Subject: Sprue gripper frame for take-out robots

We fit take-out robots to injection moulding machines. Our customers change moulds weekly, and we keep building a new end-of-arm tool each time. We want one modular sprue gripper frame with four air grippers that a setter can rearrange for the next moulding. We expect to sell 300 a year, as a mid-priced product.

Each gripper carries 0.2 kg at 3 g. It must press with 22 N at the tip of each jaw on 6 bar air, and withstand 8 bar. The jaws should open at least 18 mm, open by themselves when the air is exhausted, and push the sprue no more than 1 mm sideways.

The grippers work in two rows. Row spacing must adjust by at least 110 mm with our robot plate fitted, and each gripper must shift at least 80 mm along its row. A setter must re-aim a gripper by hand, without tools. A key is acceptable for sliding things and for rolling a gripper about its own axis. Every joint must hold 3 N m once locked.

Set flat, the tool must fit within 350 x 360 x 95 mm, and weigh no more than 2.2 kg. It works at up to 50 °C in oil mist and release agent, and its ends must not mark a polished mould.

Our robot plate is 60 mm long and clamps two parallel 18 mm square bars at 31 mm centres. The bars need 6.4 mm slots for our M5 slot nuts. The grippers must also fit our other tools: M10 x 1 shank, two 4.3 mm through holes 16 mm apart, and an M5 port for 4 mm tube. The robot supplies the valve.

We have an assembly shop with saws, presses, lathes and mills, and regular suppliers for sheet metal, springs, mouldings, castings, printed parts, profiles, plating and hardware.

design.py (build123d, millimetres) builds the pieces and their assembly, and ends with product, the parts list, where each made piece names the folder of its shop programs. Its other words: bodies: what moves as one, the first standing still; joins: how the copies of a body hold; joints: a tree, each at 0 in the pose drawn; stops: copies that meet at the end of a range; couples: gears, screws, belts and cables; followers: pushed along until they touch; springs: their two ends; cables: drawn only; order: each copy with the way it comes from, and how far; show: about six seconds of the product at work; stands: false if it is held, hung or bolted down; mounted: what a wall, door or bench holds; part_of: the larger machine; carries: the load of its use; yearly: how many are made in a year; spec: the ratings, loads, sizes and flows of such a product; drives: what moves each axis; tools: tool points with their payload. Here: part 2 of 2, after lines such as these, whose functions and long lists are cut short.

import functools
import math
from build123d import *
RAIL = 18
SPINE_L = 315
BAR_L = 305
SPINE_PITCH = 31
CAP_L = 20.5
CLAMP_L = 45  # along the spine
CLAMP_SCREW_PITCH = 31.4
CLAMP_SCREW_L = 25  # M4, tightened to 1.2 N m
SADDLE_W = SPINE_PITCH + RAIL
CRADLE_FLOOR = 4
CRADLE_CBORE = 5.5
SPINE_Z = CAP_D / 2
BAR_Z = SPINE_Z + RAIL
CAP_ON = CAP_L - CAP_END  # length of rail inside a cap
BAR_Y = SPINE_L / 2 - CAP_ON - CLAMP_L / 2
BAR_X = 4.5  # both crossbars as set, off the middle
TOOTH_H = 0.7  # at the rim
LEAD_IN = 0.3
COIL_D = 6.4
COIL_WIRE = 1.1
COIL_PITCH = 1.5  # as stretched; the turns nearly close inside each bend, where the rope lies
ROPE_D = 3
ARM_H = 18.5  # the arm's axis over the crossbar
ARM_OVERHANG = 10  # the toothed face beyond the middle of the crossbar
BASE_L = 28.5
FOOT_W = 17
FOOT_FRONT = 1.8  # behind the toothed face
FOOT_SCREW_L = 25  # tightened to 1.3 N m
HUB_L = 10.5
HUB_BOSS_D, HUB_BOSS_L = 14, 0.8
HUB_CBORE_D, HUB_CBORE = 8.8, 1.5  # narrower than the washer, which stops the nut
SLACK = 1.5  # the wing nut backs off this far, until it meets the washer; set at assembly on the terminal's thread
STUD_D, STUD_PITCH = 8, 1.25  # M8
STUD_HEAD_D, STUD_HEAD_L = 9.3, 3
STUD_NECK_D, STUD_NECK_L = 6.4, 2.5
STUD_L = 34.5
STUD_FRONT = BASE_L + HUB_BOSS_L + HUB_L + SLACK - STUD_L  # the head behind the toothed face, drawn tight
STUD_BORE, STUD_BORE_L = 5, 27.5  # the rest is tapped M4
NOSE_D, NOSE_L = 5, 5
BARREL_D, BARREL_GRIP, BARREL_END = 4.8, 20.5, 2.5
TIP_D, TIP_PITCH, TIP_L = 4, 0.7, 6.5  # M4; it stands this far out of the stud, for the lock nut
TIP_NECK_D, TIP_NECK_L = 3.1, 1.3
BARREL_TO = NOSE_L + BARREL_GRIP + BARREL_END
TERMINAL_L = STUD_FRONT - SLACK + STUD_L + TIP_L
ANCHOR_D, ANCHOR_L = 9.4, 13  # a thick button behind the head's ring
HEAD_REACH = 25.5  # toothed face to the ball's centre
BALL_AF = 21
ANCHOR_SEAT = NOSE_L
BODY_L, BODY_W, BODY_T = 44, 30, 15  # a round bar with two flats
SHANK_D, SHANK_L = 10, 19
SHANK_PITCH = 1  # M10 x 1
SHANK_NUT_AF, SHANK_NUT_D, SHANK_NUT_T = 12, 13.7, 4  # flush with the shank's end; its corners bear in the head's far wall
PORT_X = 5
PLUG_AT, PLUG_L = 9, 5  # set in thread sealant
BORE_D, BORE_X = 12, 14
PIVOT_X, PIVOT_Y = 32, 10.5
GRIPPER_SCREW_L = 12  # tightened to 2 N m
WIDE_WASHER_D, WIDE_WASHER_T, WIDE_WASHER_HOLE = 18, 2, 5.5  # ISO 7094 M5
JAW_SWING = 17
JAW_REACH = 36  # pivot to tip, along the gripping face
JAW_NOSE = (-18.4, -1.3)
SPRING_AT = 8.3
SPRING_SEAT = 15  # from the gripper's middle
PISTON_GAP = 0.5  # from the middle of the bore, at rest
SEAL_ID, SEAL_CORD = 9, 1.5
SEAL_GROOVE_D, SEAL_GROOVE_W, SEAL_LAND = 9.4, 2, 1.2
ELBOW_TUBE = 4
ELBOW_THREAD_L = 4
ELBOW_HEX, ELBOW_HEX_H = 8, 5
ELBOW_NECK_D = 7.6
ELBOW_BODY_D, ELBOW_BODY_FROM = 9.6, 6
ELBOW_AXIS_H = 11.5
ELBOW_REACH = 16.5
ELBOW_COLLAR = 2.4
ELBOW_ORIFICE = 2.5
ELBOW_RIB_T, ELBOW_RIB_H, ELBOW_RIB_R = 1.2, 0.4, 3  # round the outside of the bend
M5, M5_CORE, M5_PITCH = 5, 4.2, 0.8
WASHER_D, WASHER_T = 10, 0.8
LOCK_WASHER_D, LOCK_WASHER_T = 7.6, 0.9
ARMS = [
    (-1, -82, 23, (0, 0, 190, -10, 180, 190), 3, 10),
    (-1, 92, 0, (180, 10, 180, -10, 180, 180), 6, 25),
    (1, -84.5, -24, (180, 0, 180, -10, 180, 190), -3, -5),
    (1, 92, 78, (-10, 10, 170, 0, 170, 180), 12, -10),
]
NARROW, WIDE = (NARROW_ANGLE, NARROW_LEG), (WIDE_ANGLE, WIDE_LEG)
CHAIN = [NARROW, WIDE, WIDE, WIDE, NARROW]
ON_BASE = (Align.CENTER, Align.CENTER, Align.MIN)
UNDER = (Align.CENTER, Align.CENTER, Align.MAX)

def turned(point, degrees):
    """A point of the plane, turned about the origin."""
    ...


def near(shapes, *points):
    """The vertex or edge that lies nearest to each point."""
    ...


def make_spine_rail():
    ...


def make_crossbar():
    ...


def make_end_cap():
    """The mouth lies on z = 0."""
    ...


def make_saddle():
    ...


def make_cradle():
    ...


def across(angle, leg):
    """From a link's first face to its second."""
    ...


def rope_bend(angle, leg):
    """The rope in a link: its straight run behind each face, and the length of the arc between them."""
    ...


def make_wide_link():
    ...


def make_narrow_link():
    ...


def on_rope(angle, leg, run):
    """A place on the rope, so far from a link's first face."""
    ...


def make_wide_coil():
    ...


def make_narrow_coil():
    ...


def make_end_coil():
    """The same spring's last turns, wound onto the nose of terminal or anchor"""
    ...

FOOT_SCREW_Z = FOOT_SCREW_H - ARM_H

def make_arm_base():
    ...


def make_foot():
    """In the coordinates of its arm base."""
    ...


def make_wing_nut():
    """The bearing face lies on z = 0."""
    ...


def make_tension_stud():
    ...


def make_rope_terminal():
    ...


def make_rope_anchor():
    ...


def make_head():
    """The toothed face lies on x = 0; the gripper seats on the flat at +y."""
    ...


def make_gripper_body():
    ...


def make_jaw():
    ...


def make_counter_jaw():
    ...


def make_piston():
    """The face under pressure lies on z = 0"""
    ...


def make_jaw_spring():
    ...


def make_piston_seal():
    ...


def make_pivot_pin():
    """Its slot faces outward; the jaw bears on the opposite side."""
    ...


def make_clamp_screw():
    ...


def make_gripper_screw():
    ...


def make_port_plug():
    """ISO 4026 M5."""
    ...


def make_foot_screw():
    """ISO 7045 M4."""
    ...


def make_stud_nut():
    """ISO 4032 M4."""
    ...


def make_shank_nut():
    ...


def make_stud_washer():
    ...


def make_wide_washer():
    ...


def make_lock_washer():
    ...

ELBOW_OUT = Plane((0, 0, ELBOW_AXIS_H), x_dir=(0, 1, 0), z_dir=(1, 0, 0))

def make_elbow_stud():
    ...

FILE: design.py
def make_elbow_body():
    mouth = ELBOW_REACH - ELBOW_COLLAR
    with BuildPart() as body:
        with Locations(ELBOW_OUT.offset(ELBOW_BODY_FROM)):
            Cylinder(ELBOW_BODY_D / 2, mouth - ELBOW_BODY_FROM, align=ON_BASE)
        fillet(body.edges().filter_by(GeomType.CIRCLE), 0.8)
        with BuildLine(Plane.XZ) as bend:
            FilletPolyline((0, ELBOW_HEX_H), (0, ELBOW_AXIS_H), (ELBOW_BODY_FROM, ELBOW_AXIS_H), radius=ELBOW_NECK_D / 2 + 0.2)
        with BuildSketch(Plane.XY.offset(ELBOW_HEX_H)):
            Circle(ELBOW_NECK_D / 2)
            Circle(ELBOW_ORIFICE / 2, mode=Mode.SUBTRACT)
        sweep(path=bend.line)
        with BuildSketch(Plane.XZ) as rib:
            out = ELBOW_NECK_D / 2 + ELBOW_RIB_H
            with Locations((ELBOW_BODY_FROM + 1, ELBOW_HEX_H)):
                Rectangle(ELBOW_BODY_FROM + 1 + out, ELBOW_AXIS_H - ELBOW_HEX_H + out, align=(Align.MAX, Align.MIN))
                Rectangle(ELBOW_BODY_FROM + 1 + ELBOW_ORIFICE, ELBOW_AXIS_H - ELBOW_HEX_H + ELBOW_ORIFICE, align=(Align.MAX, Align.MIN), mode=Mode.SUBTRACT)
            fillet(near(rib.vertices(), (-ELBOW_ORIFICE, ELBOW_AXIS_H + ELBOW_ORIFICE)), ELBOW_BODY_FROM)
            fillet(near(rib.vertices(), (-out, ELBOW_AXIS_H + out)), ELBOW_RIB_R)
        extrude(amount=ELBOW_RIB_T / 2, both=True)
        with Locations((0, 0, ELBOW_HEX_H)):
            Cylinder(ELBOW_ORIFICE / 2 + 1, 3, align=ON_BASE, mode=Mode.SUBTRACT)
        with Locations(ELBOW_OUT.offset(ELBOW_REACH)):  # release collar, and the socket for the tube
            Cylinder(ELBOW_TUBE / 2 + 1.2, ELBOW_COLLAR, align=UNDER)
            Cylinder(ELBOW_BODY_D / 2 - 0.2, ELBOW_COLLAR - 1, align=UNDER)
            chamfer(body.faces().sort_by(Axis.X)[-1].edges(), LEAD_IN)
            Cylinder(ELBOW_TUBE / 2 + 0.1, ELBOW_REACH - ELBOW_BODY_FROM - 1, align=UNDER, mode=Mode.SUBTRACT)
            Cylinder(ELBOW_ORIFICE / 2, ELBOW_REACH - ELBOW_BODY_FROM, align=UNDER, mode=Mode.SUBTRACT)
    return body.part


# ---------------------------------------------------------------- where the pieces sit

SIDES = (-1, 1)
OUTWARD = Rot(0, -90, 0)  # a round piece's z along -x
INWARD = Rot(0, 90, 0)

spines = [Location((side * SPINE_PITCH / 2, 0, SPINE_Z)) * Rot(90, 0, 0) * Rot(0, 0, 90) for side in SIDES]
bars = [Plane((BAR_X, side * BAR_Y, BAR_Z), x_dir=(0, 1, 0), z_dir=(1, 0, 0)).location for side in SIDES]
caps = [place * Rot(flip, 0, 0) * Pos(0, 0, length / 2 - CAP_ON)
        for places, length in ((spines, SPINE_L), (bars, BAR_L)) for place in places for flip in (0, 180)]
saddles = [bar * Pos(0, -RAIL / 2, -BAR_X) for bar in bars]
cradles = [Location((0, side * BAR_Y, SPINE_Z - RAIL / 2), (90, 0, 0)) for side in SIDES]
clamp_seats = [cradle * Location((0, CRADLE_CBORE - CRADLE_FLOOR, side * CLAMP_SCREW_PITCH / 2), (90, 0, 0)) for cradle in cradles for side in SIDES]

bases = [Location((x, side * (BAR_Y - ARM_OVERHANG), BAR_Z + RAIL / 2 + ARM_H), (0, 0, -90 * side)) for side, x, *_ in ARMS]
studs = [base * Pos(-STUD_FRONT, 0, 0) * OUTWARD for base in bases]
terminals = [base * Pos(-SLACK, 0, 0) * OUTWARD for base in bases]
lock_washers = [stud * Pos(0, 0, STUD_L + WASHER_T) for stud in studs] + clamp_seats
wing_nuts = [base * Rot(arm[2] + 90, 0, 0) * Pos(-BASE_L, 0, 0) * OUTWARD for base, arm in zip(bases, ARMS)]


def arm_places(base, turns):
    """The five links and the head of an arm, each at its first face."""
    places = [base * Rot(turns[0], 0, 0)]
    for shape, turn in zip(CHAIN, turns[1:]):
        places.append(places[-1] * across(*shape) * Rot(turn, 0, 0))
    return places


chains = [arm_places(base, arm[3]) for base, arm in zip(bases, ARMS)]
wide_links = [place for chain in chains for place, shape in zip(chain, CHAIN) if shape == WIDE]
narrow_links = [place for chain in chains for place, shape in zip(chain, CHAIN) if shape == NARROW]
heads = [chain[-1] for chain in chains]
end_coils = [place for base, head in zip(bases, heads) for place in (base * OUTWARD, head * INWARD)]
grippers = [head * Plane((HEAD_REACH, BALL_AF / 2, 0), x_dir=(0, 1, 0), z_dir=(1, 0, 0)).location * Rot(arm[4], 0, 0) for head, arm in zip(heads, ARMS)]
fingers = [gripper * Rot(flip, 0, 0) for gripper in grippers for flip in (0, 180)]
jaws = [finger * Pos(PIVOT_X, PIVOT_Y, 0) for finger in fingers]
pistons = [finger * Location((BORE_X, PISTON_GAP, 0), (-90, 0, 0)) for finger in fingers]
jaw_springs = [gripper * Location((PIVOT_X + SPRING_AT, -SPRING_SEAT, 0), (-90, 0, 0)) for gripper in grippers]
elbows = [gripper * Location((PORT_X, 0, BODY_T / 2), (0, 0, 180 + arm[5])) for gripper, arm in zip(grippers, ARMS)]
wide_washers = [gripper * Pos(-BALL_AF, 0, 0) * OUTWARD for gripper in grippers]


def copies(piece, places, shift=Location()):
    return [place * shift * piece for place in places]


if __name__ == "__main__":
    assembly = Compound(children=[
        *copies(make_spine_rail(), spines),  # Spine rail
        *copies(make_crossbar(), bars),  # Crossbar
        *copies(make_end_cap(), caps),  # End cap
        *copies(make_saddle(), saddles),  # Saddle
        *copies(make_cradle(), cradles),  # Cradle
        *copies(make_clamp_screw(), clamp_seats, Pos(0, 0, LOCK_WASHER_T)),  # Clamp screw
        *copies(make_arm_base(), bases),  # Arm base
        *copies(make_foot(), bases),  # Foot
        *copies(make_foot_screw(), bases, Pos(-FOOT_FRONT, 0, FOOT_SCREW_Z) * INWARD),  # Foot screw
        *copies(make_tension_stud(), studs),  # Tension stud
        *copies(make_rope_terminal(), terminals),  # Rope terminal
        *copies(make_wing_nut(), wing_nuts),  # Wing nut
        *copies(make_stud_washer(), studs, Pos(0, 0, STUD_L)),  # Stud washer
        *copies(make_lock_washer(), lock_washers),  # Lock washer
        *copies(make_stud_nut(), studs, Pos(0, 0, STUD_L + WASHER_T + LOCK_WASHER_T)),  # Stud nut
        *copies(make_narrow_link(), narrow_links),  # Narrow link
        *copies(make_wide_link(), wide_links),  # Wide link
        *copies(make_narrow_coil(), narrow_links),  # Narrow coil
        *copies(make_wide_coil(), wide_links),  # Wide coil
        *copies(make_end_coil(), end_coils),  # End coil
        *copies(make_head(), heads),  # Head
        *copies(make_rope_anchor(), heads, INWARD),  # Rope anchor
        *copies(make_gripper_body(), grippers),  # Gripper body
        *copies(make_port_plug(), grippers, Pos(PLUG_AT - SHANK_L, 0, 0) * OUTWARD),  # Port plug
        *copies(make_shank_nut(), grippers, Pos(-SHANK_L, 0, 0) * INWARD),  # Shank nut
        *copies(make_wide_washer(), wide_washers),  # Wide washer
        *copies(make_gripper_screw(), wide_washers, Pos(0, 0, WIDE_WASHER_T)),  # Gripper screw
        *copies(make_jaw(), jaws[::2]),  # Jaw
        *copies(make_counter_jaw(), jaws[1::2]),  # Counter jaw
        *copies(make_pivot_pin(), jaws),  # Pivot pin
        *copies(make_piston(), pistons),  # Piston
        *copies(make_piston_seal(), pistons, Pos(0, 0, SEAL_LAND + SEAL_GROOVE_W / 2)),  # Piston seal
        *copies(make_jaw_spring(), jaw_springs),  # Jaw spring
        *copies(make_elbow_stud(), elbows),  # Elbow stud
        *copies(make_elbow_body(), elbows),  # Elbow body
    ])

# ---------------------------------------------------------------- product


def made(name, material, finish, **more):
    return {name: {"folder": name.lower().replace(" ", "_"), "material": material, "finish": finish, **more}}


def thread(male, d, pitch, start, end):
    return {"male": male, "d": d, "pitch": pitch, "from": [0, 0, start], "to": [0, 0, end]}


def at(place, x=0, y=0, z=0):
    return [round(v, 4) for v in (place * Pos(x, y, z)).position]


def way(place, x=0, y=0, z=0):
    return [round(v, 6) for v in (place * Pos(x, y, z)).position - place.position]


def put(place, direction, travel, *names):
    return {"put": list(names), "from": way(place, *direction), "travel": travel}


EXTRUDED = ("aluminium 6063-T6", "aluminium")
CLAMPING = ("aluminium 6061-T6", "aluminium")
CAST = ("stainless steel 304", "stainless steel")
TURNED = ("stainless steel 304", "stainless steel")  # cold-drawn bar to EN 10088-3: it yields at 400 MPa and stretches 25%
MILLED = ("aluminium 7075-T6", "black anodised")
ELBOW = "push-in elbow M5, 4 mm tube, swivelling, slim, 10 bar"
COIL = {"bought": f"extension spring without loops, {COIL_D} x 67, wire {COIL_WIRE}", "material": "spring steel", "finish": "blackened steel", "flexible": True}

pieces = {
    **made("Spine rail", *EXTRUDED), **made("Crossbar", *EXTRUDED), **made("Saddle", *CLAMPING), **made("Cradle", *CLAMPING),
    **made("End cap", "silicone", "#e8541a rubber"),
    **made("Arm base", *CAST), **made("Foot", *CAST), **made("Head", *CAST),
    **made("Wing nut", *CAST, threads=[thread(False, STUD_D, STUD_PITCH, 0, HUB_BOSS_L + HUB_L - HUB_CBORE)]),
    **made("Narrow link", *CAST), **made("Wide link", *CAST),
    **made("Tension stud", *TURNED, threads=[thread(True, STUD_D, STUD_PITCH, STUD_HEAD_L + STUD_NECK_L, STUD_L),
                                             thread(False, TIP_D, TIP_PITCH, STUD_BORE_L, STUD_L)]),
    **made("Rope terminal", *TURNED, set=True, threads=[thread(True, TIP_D, TIP_PITCH, BARREL_TO + TIP_NECK_L, TERMINAL_L)]),
    **made("Rope anchor", *TURNED, set=True),
    **made("Gripper body", *MILLED), **made("Jaw", *MILLED), **made("Counter jaw", *MILLED),
    **made("Piston", "acetal (POM)", "black plastic"),
    **made("Jaw spring", "spring steel", "blackened steel"),
    "Clamp screw": {"bought": f"ISO4762 M4x{CLAMP_SCREW_L}"},
    "Port plug": {"bought": f"ISO4026 M5x{PLUG_L}", "finish": "stainless steel"},
    # These two are bought with a nylon locking patch on the thread
    "Gripper screw": {"bought": f"ISO4762 M5x{GRIPPER_SCREW_L}", "finish": "stainless steel"},
    "Foot screw": {"bought": f"ISO7045 M4x{FOOT_SCREW_L}", "finish": "stainless steel"},
    "Stud washer": {"bought": "plain washer M4, JIS B 1256, 10 x 0.8", "material": "stainless steel 304", "finish": "stainless steel", "grams": 0.4},
    "Wide washer": {"bought": "extra large plain washer M5, ISO 7094, 18 x 2, 200 HV", "material": "stainless steel 304", "finish": "stainless steel", "grams": 3.6},
    # Set on the shank with thread locker
    "Shank nut": {"bought": "thin panel nut M10x1, hexagon 12, 4 thick, brass", "material": "brass", "finish": "nickel", "grams": 1.8,
                  "threads": [thread(False, SHANK_D, SHANK_PITCH, 0, SHANK_NUT_T)]},
    "Stud nut": {"bought": "ISO4032 M4", "finish": "stainless steel"},
    "Lock washer": {"bought": "spring lock washer M4, DIN 127 B, 4.1 x 7.6 x 0.9", "material": "spring steel", "finish": "zinc steel", "grams": 0.2},
    "Pivot pin": {"bought": "slotted spring pin ISO 8752 3.5 x 14, stainless", "material": "stainless spring steel 301", "finish": "stainless steel", "grams": 0.7},
    "Piston seal": {"bought": f"ORING {SEAL_ID}x{SEAL_CORD}", "material": "rubber NBR"},
    # One spring to an arm: these three are its stretches
    "Narrow coil": {**COIL, "grams": 1}, "Wide coil": {**COIL, "grams": 1.55}, "End coil": {**COIL, "grams": 0.4},
    "Elbow stud": {"bought": ELBOW, "material": "brass", "finish": "nickel", "grams": 2.5,
                   "threads": [thread(True, M5, M5_PITCH, 0, -ELBOW_THREAD_L)]},
    "Elbow body": {"bought": ELBOW, "material": "pbt", "finish": "#ece8da plastic", "grams": 1.2},
}

WORLD = Location()
UP, DOWN, AHEAD, BEHIND = (0, 0, 1), (0, 0, -1), (1, 0, 0), (-1, 0, 0)
ENDS = {-1: "front", 1: "rear"}
SLACK_TURN = 360 * SLACK / STUD_PITCH
STROKE = turned(JAW_NOSE, -JAW_SWING)[1] - JAW_NOSE[1]
AIR_BAR, MOST_BAR = 6, 8
GRIP_FORCE = 22  # N at the tip of a jaw
PAYLOAD, TAKE_OUT_G = 0.2, 3  # kg a gripper, and the robot's acceleration in g
LOCKED_TORQUE = 3  # N m on a toothed joint
THRUST = AIR_BAR / 10 * math.pi * BORE_D**2 / 4

ARM_NAMES = [f"{ENDS[side]} {'right' if x > 0 else 'left'}" for side, x, *_ in ARMS]
HANDS = [1 if side * x > 0 else -1 for side, x, *_ in ARMS]  # neighbouring arms are set as mirror images
LOOSE = {}  # the nut backs off, and the coil draws the stud after it, which slackens the rope
for arm_name in ARM_NAMES:
    LOOSE |= {f"{arm_name} wing nut": SLACK_TURN, f"{arm_name} stud": SLACK}

# How far the six toothed joints and the roll of each arm turn, in whole teeth, before two parts meet.
# They have no stops: each goes further or all round when its neighbours are turned out of the way
ROUND = (-180, 180)
FREE = [
    (ROUND, (-170, 120), (-140, 60), (-180, 120), (-150, 160), ROUND, (-140, 120)),
    (ROUND, (-110, 180), (-60, 130), (-120, 190), (-150, 160), ROUND, (-160, 110)),
    (ROUND, (-110, 180), (-70, 140), ROUND, (-150, 160), ROUND, (-120, 140)),
    (ROUND, (-160, 120), (-120, 70), ROUND, (-150, 160), ROUND, (-130, 130)),
]

# With the arms raised and staggered, the two carriages slide until they meet
PARK_AT = {-1: 120, 1: 60}
PARKED = dict(LOOSE)
for arm_name, hand, (end, along, *_) in zip(ARM_NAMES, HANDS, ARMS):
    PARKED |= {f"{arm_name} joint 1.turn": 90 * hand, f"{arm_name} joint 6.turn": 180, f"{arm_name} slide": PARK_AT[end] - abs(along),
               f"{arm_name} joint 1.slide": TOOTH_H, f"{arm_name} joint 6.slide": TOOTH_H}

bodies = {"spine": ["Spine rail-1", "Spine rail-2", *[f"End cap-{k}" for k in (1, 2, 3, 4)]]}
joins = [[f"End cap-{k + 1}", rail_name, "press"] for k, rail_name in enumerate(f"{kind}-{n}" for kind in ("Spine rail", "Crossbar") for n in (1, 1, 2, 2))]
joints, stops, couples, followers, springs, cables, drives, tools, carries, flows, work = ([] for _ in range(11))
order = [{"put": ["Cradle-1", "Cradle-2"]},
         put(WORLD, UP, 25, "Spine rail-1", "Spine rail-2"),
         put(WORLD, UP, 25, "Crossbar-1", "Crossbar-2"),
         put(WORLD, UP, 25, "Saddle-1", "Saddle-2"),
         put(WORLD, DOWN, 10, *[f"Lock washer-{len(ARMS) + k}" for k in (1, 2, 3, 4)]),
         put(WORLD, DOWN, 30, *[f"Clamp screw-{k}" for k in (1, 2, 3, 4)])]


def add_carriage(n, side):
    """A clamp that slides on the spine, and the crossbar that slides through it."""
    carriage, bar = f"{ENDS[side]} carriage", f"{ENDS[side]} crossbar"
    pair = (2 * n - 1, 2 * n)
    # Both slides move with the two screws eased by half a turn; that turn is no joint here
    bodies[carriage] = [f"Saddle-{n}", f"Cradle-{n}", *[f"Clamp screw-{k}" for k in pair], *[f"Lock washer-{len(ARMS) + k}" for k in pair]]
    bodies[bar] = [f"Crossbar-{n}", f"End cap-{2 * n + 3}", f"End cap-{2 * n + 4}"]
    feet = [x - math.copysign(SADDLE_W / 2 + FOOT_W / 2, x) for end, x, *_ in ARMS if end == side]
    joints.append({"name": carriage, "type": "slide", "on": "spine", "moves": carriage, "at": [0, side * BAR_Y, SPINE_Z], "axis": [0, -side, 0],
                   "range": [0, 2 * BAR_Y - CLAMP_L], "after": PARKED, "holds_by": [f"Cradle-{n}", "Spine rail-1"]})
    joints.append({"name": bar, "type": "slide", "on": carriage, "moves": bar, "at": [0, side * BAR_Y, BAR_Z], "axis": [1, 0, 0],
                   "range": [-max(feet), -min(feet)], "holds_by": [f"Saddle-{n}", f"Crossbar-{n}"]})
    stops.append({"joint": carriage, "at": 2 * BAR_Y - CLAMP_L, "between": ["Saddle-1", "Saddle-2"]})
    stops.extend({"joint": bar, "at": -gap, "between": [f"Foot-{k}", f"Saddle-{n}"]} for k, gap in enumerate(feet, 2 * n - 1))


def add_arm(n, arm, side, x):
    """Foot, base and wing nut, then five links and the head on one rope and one coil."""
    base, stud, chain, bar = bases[n - 1], studs[n - 1], chains[n - 1], 1 + (side > 0)
    out = 1 if x > 0 else -1
    kinds = [("Narrow", 2 * n - 1), *[("Wide", 3 * n - k) for k in (2, 1, 0)], ("Narrow", 2 * n)]
    members = [[f"{kind} link-{k}", f"{kind} coil-{k}"] for kind, k in kinds] + [[f"Head-{n}", f"End coil-{2 * n}", f"Rope anchor-{n}"]]
    names = [f"{arm} link {k}" for k in range(1, 6)] + [f"{arm} head"]
    # The arm slides with the foot's screw eased, which lets the base sink on its ramps; that turn is no joint here
    bodies[f"{arm} base"] = [f"Arm base-{n}", f"Foot-{n}", f"Foot screw-{n}"]
    bodies[f"{arm} stud"] = [*[f"{name}-{n}" for name in ("Tension stud", "Rope terminal", "Stud washer", "Lock washer", "Stud nut")], f"End coil-{2 * n - 1}"]
    bodies[f"{arm} wing nut"] = [f"Wing nut-{n}"]
    bodies.update(zip(names, members))
    inner, outer = SADDLE_W / 2 + FOOT_W / 2 - abs(x), BAR_L / 2 - CAP_ON + out * BAR_X - FOOT_W / 2 - abs(x)
    joints.append({"name": f"{arm} slide", "type": "slide", "on": f"{ENDS[side]} crossbar", "moves": f"{arm} base", "at": at(base, -ARM_OVERHANG, 0, -ARM_H),
                   "axis": [out, 0, 0], "range": [inner, outer], "holds_by": [f"Foot-{n}", f"Crossbar-{bar}"]})
    # The taut rope stops the stud at 0, and holds the anchor on its seat in the head; neither has a catch of its own
    joints.append({"name": f"{arm} stud", "type": "slide", "on": f"{arm} base", "moves": f"{arm} stud", "at": at(stud), "axis": way(base, 1),
                   "range": [0, SLACK], "after": {f"{arm} wing nut": SLACK_TURN}, "holds_by": [f"Wing nut-{n}", f"Arm base-{n}"]})
    joints.append({"name": f"{arm} wing nut", "type": "screw", "on": f"{arm} stud", "moves": f"{arm} wing nut", "at": at(base, -BASE_L), "axis": way(base, -1),
                   "pitch": STUD_PITCH, "range": [0, SLACK_TURN], "holds_by": [f"Wing nut-{n}", f"Arm base-{n}"]})
    stops.append({"joint": f"{arm} slide", "at": inner, "between": [f"Foot-{n}", f"Saddle-{bar}"]})
    stops.append({"joint": f"{arm} wing nut", "at": SLACK_TURN, "between": [f"Wing nut-{n}", f"Stud washer-{n}"]})
    stops.append({"joint": f"{arm} stud", "at": SLACK, "between": [f"Wing nut-{n}", f"Arm base-{n}"]})
    rope = [[f"{arm} stud", at(terminals[n - 1], z=depth), way(base, 1)] for depth in (NOSE_L + BARREL_GRIP, 0)]
    strung = []
    for k, (place, body, on, (piece, inside, *_), before) in enumerate(zip(chain, names, [f"{arm} base", *names], members, [[f"Arm base-{n}"], *members])):
        name = f"{arm} joint {k + 1}"
        # Pulled by hand against the coil, any one joint can take all the slack; then the rope is taut
        joints.append({"name": name, "type": "turn-slide", "on": on, "moves": body, "at": at(place), "axis": way(place, 1),
                       "range": {"slide": [0, SLACK], "turn": list(FREE[n - 1][k])}, "after": {f"{arm} wing nut": SLACK_TURN, f"{arm} stud": SLACK, f"{name}.slide": SLACK},
                       "holds_by": [piece, before[0]]})
        rope.append([body, at(place), way(place, 1)])
        if k < len(CHAIN):
            straight, arc = rope_bend(*CHAIN[k])
            rope += [[body, at(spot), way(spot, 1)] for spot in (place * on_rope(*CHAIN[k], straight + share * arc) for share in (0.2, 0.5, 0.8))]
            strung = [put(chain[k + 1], BEHIND, 10, piece), {"put": [inside], "in_place": "threaded"}, *strung]
    rope.append([names[-1], at(chain[-1], ANCHOR_SEAT + ANCHOR_L), way(chain[-1], 1)])
    # The anchor goes in swaged on the rope, with the coil screwed on. The links are strung over both; the terminal is screwed into
    # the coil's other end, pushed home on the rope and swaged. The stud is screwed on it to give the slack, and the nut locks it.
    # The terminal is too long for a wide link's bend, so a worn rope is cut out, and a new one strung and swaged in the same way
    ends = []
    for name, k in (("anchor", 2 * n), ("terminal", 2 * n - 1)):
        screwed = {**put(end_coils[k - 1], DOWN, 6, f"End coil-{k}"), "lead": COIL_PITCH, "at": at(end_coils[k - 1])}
        ends.append({"group": f"{arm} {name}", "steps": [{"put": [f"Rope {name}-{n}"]}, screwed]})
        joins.append([f"End coil-{k}", f"Rope {name}-{n}", "tie"])
    steps = [{"put": [f"Head-{n}"]}, ends[0], put(chain[-1], AHEAD, 40, f"@{arm} anchor"), *strung, ends[1], put(base, BEHIND, 10, f"@{arm} terminal"),
             put(base, BEHIND, 45, f"Tension stud-{n}"), put(base, BEHIND, 55, f"Arm base-{n}"), put(base, BEHIND, 25, f"Wing nut-{n}"),
             *[put(base, BEHIND, 15, f"{name}-{n}") for name in ("Stud washer", "Lock washer", "Stud nut")],
             put(base, DOWN, 20, f"Foot-{n}"), put(base, AHEAD, 30, f"Foot screw-{n}")]
    cables.append({"d": ROPE_D, "finish": "stainless steel", "through": rope})
    order.extend([{"group": arm, "steps": steps}, put(WORLD, (out, 0, 0), 100, f"@{arm}")])


def add_gripper(n, arm):
    """The body rolls in the head; two pistons in one bore swing the geared jaws against the spring."""
    place, gripper = grippers[n - 1], f"{arm} gripper"
    elbow = [f"Elbow {part}-{n}" for part in ("stud", "body")]
    pair = (2 * n - 1, 2 * n)
    bodies[gripper] = [*[f"{name}-{n}" for name in ("Gripper body", "Port plug", "Shank nut", "Wide washer", "Gripper screw", "Jaw spring")], elbow[0], *[f"Pivot pin-{k}" for k in pair]]
    bodies[f"{arm} elbow"] = elbow[1:]
    # The gripper rolls with its screw eased; that turn is no joint here
    joints.append({"name": f"{arm} roll", "type": "hinge", "on": f"{arm} head", "moves": gripper, "at": at(place), "axis": way(place, 1),
                   "range": list(FREE[n - 1][-1]), "holds_by": [f"Gripper body-{n}", f"Head-{n}"]})
    joints.append({"name": f"{arm} elbow", "type": "hinge", "on": gripper, "moves": f"{arm} elbow", "at": at(elbows[n - 1], z=ELBOW_HEX_H),
                   "axis": way(place, z=1), "holds_by": elbow})
    flows.append({"of": "air", "bar": AIR_BAR, "in": at(elbows[n - 1], ELBOW_REACH - 1, 0, ELBOW_AXIS_H), "out": at(place, BORE_X), "bore": 2})
    steps = [{"put": [f"Gripper body-{n}"]}, put(place, BEHIND, 20, f"Port plug-{n}"), put(place, BEHIND, 10, f"Shank nut-{n}")]
    levers = [f"Jaw-{n}", f"Counter jaw-{n}"]
    # One air space drives both pistons, and the geared jaws keep them in step: the second makes its stroke only with the first
    for k, letter, lever, in_step in zip(pair, "ab", levers, ({}, {"after": {f"{arm} piston a": STROKE}})):
        finger, hinge, piston = fingers[k - 1], f"{arm} jaw {letter}", f"{arm} piston {letter}"
        bodies[hinge], bodies[piston] = [lever], [f"Piston-{k}", f"Piston seal-{k}"]
        joins.append([f"Pivot pin-{k}", f"Gripper body-{n}", "press"])
        joints.append({"name": piston, "type": "slide", "on": gripper, "moves": piston, "at": at(pistons[k - 1]), "axis": way(finger, 0, 1), "range": [0, STROKE], **in_step})
        joints.append({"name": hinge, "type": "hinge", "on": gripper, "moves": hinge, "at": at(jaws[k - 1]), "axis": way(finger, 0, 0, -1), "range": [0, JAW_SWING]})
        drives.append({"joint": piston, "by": [f"Gripper body-{n}", f"Piston-{k}"], "rated": round(THRUST), "peak": round(THRUST * MOST_BAR / AIR_BAR), "speed": 80})
        steps += [{"group": piston, "steps": [{"put": [f"Piston-{k}"]}, put(finger, (0, -1, 0), 5, f"Piston seal-{k}")]}, put(finger, (0, 1, 0), 20, f"@{piston}")]
    followers.append({"joint": f"{arm} jaw a", "between": [levers[0], f"Piston-{pair[0]}"], "toward": -1})
    couples.append({"follows": f"{arm} jaw b", "drive": f"{arm} jaw a", "ratio": 1, "between": levers[::-1]})
    stops.append({"joint": f"{arm} jaw a", "at": JAW_SWING, "between": levers})
    work.append({"drive": f"{arm} piston a", "by": "fluid", "out": f"{arm} jaw a", "travel": JAW_SWING, "newtons": GRIP_FORCE * JAW_REACH, "rated": round(THRUST)})
    first, second = (fingers[k - 1] for k in pair)
    steps += [put(first, (0, 1, 0), 30, levers[0]), put(place, UP, 20, f"Pivot pin-{pair[0]}"), put(second, (0, 1, 0), 35, f"Jaw spring-{n}"),
              put(second, (0, 1, 0), 30, levers[1]), put(place, UP, 20, f"Pivot pin-{pair[1]}"), put(place, UP, 10, *elbow)]
    springs.append({"copy": f"Jaw spring-{n}", "from": [f"{arm} jaw a", at(place, PIVOT_X + SPRING_AT, SPRING_SEAT)],
                    "to": [f"{arm} jaw b", at(place, PIVOT_X + SPRING_AT, -SPRING_SEAT)]})
    tools.append({"on": f"Gripper body-{n}", "at": at(place, PIVOT_X + JAW_REACH - 5), "payload_kg": PAYLOAD})
    carries.append({"on": levers, "newtons": round(9.81 * TAKE_OUT_G * PAYLOAD)})
    order.extend([{"group": gripper, "steps": steps}, put(place, AHEAD, 25, f"@{gripper}"),
                  put(place, BEHIND, 10, f"Wide washer-{n}"), put(place, BEHIND, 20, f"Gripper screw-{n}")])


for number, end in enumerate(SIDES, 1):
    add_carriage(number, end)
for number, (arm_name, (end, along, *_)) in enumerate(zip(ARM_NAMES, ARMS), 1):
    add_arm(number, arm_name, end, along)
for number, arm_name in enumerate(ARM_NAMES, 1):
    add_gripper(number, arm_name)
order += [put(cap, UP, CAP_L, f"End cap-{k}") for k, cap in enumerate(caps, 1)]

NEW_TURNS, NEW_ROLL, NEW_PLACE, NEW_CARRIAGE = (30, 20, -20, -40, -30, -100), 90, 105, 15
setting, shift = [], {}
for k, new in enumerate(NEW_TURNS):
    lifted = {f"{arm_name} joint {k + 1}.slide": TOOTH_H for arm_name in ARM_NAMES}
    swing = {f"{arm_name} joint {k + 1}.turn": hand * new - ((arm[3][k] + 90) % 180 - 90) for arm_name, hand, arm in zip(ARM_NAMES, HANDS, ARMS)}
    setting += [{"move": lifted, "seconds": 0.05}, {"move": swing, "seconds": 0.25 + abs(new) / 250}, {"move": dict.fromkeys(lifted, 0), "seconds": 0.05}]
for arm_name, hand, (end, along, _, _, roll, _) in zip(ARM_NAMES, HANDS, ARMS):
    shift |= {f"{arm_name} roll": hand * NEW_ROLL - roll, f"{arm_name} slide": NEW_PLACE - abs(along),
              f"{ENDS[end]} carriage": NEW_CARRIAGE, f"{ENDS[end]} crossbar": -BAR_X}
shut = {drive["joint"]: STROKE for drive in drives}
vented = dict.fromkeys(shut, 0)
show = [{"move": shut, "seconds": 0.4}, {"move": vented, "seconds": 0.4},
        {"move": LOOSE, "seconds": 0.5}, *setting, {"move": dict.fromkeys(LOOSE, 0), "seconds": 0.5},
        {"move": shift, "seconds": 0.9}, {"move": shut, "seconds": 0.4}, {"move": vented, "seconds": 0.4}]

product = {
    "name": "Modular sprue gripper frame", "yearly": 300, "pieces": pieces,
    "bodies": bodies, "joins": joins, "joints": joints, "stops": stops, "couples": couples, "followers": followers,
    "springs": springs, "drives": drives, "tools": tools, "carries": carries, "order": order, "show": show,
    # Supply: air at 2.5 to 8 bar from the robot's 3/2 valve, by 4 mm tube to each elbow, 1.2 cm3 a stroke. The tool has no electrics.
    # Its only cables are the four wire ropes, each swaged in a terminal and an anchor. A rope is drawn on the coil's axis,
    # though it lies 0.6 further inside each bend, so that the slack differs by up to 0.5 from one pose to another
    "cables": cables,
    "stands": False, "mounted": ["Spine rail-1", "Spine rail-2"], "part_of": "take-out robot of an injection moulding machine",
    "spec": {"grams": 1700,
             "work": work, "flows": flows, "loads": [{"in": "Gripper body-1", "bar": MOST_BAR}, {"joint": f"{ARM_NAMES[0]} joint 1.turn", "newton_metres": LOCKED_TORQUE}]},  # all arms alike
}
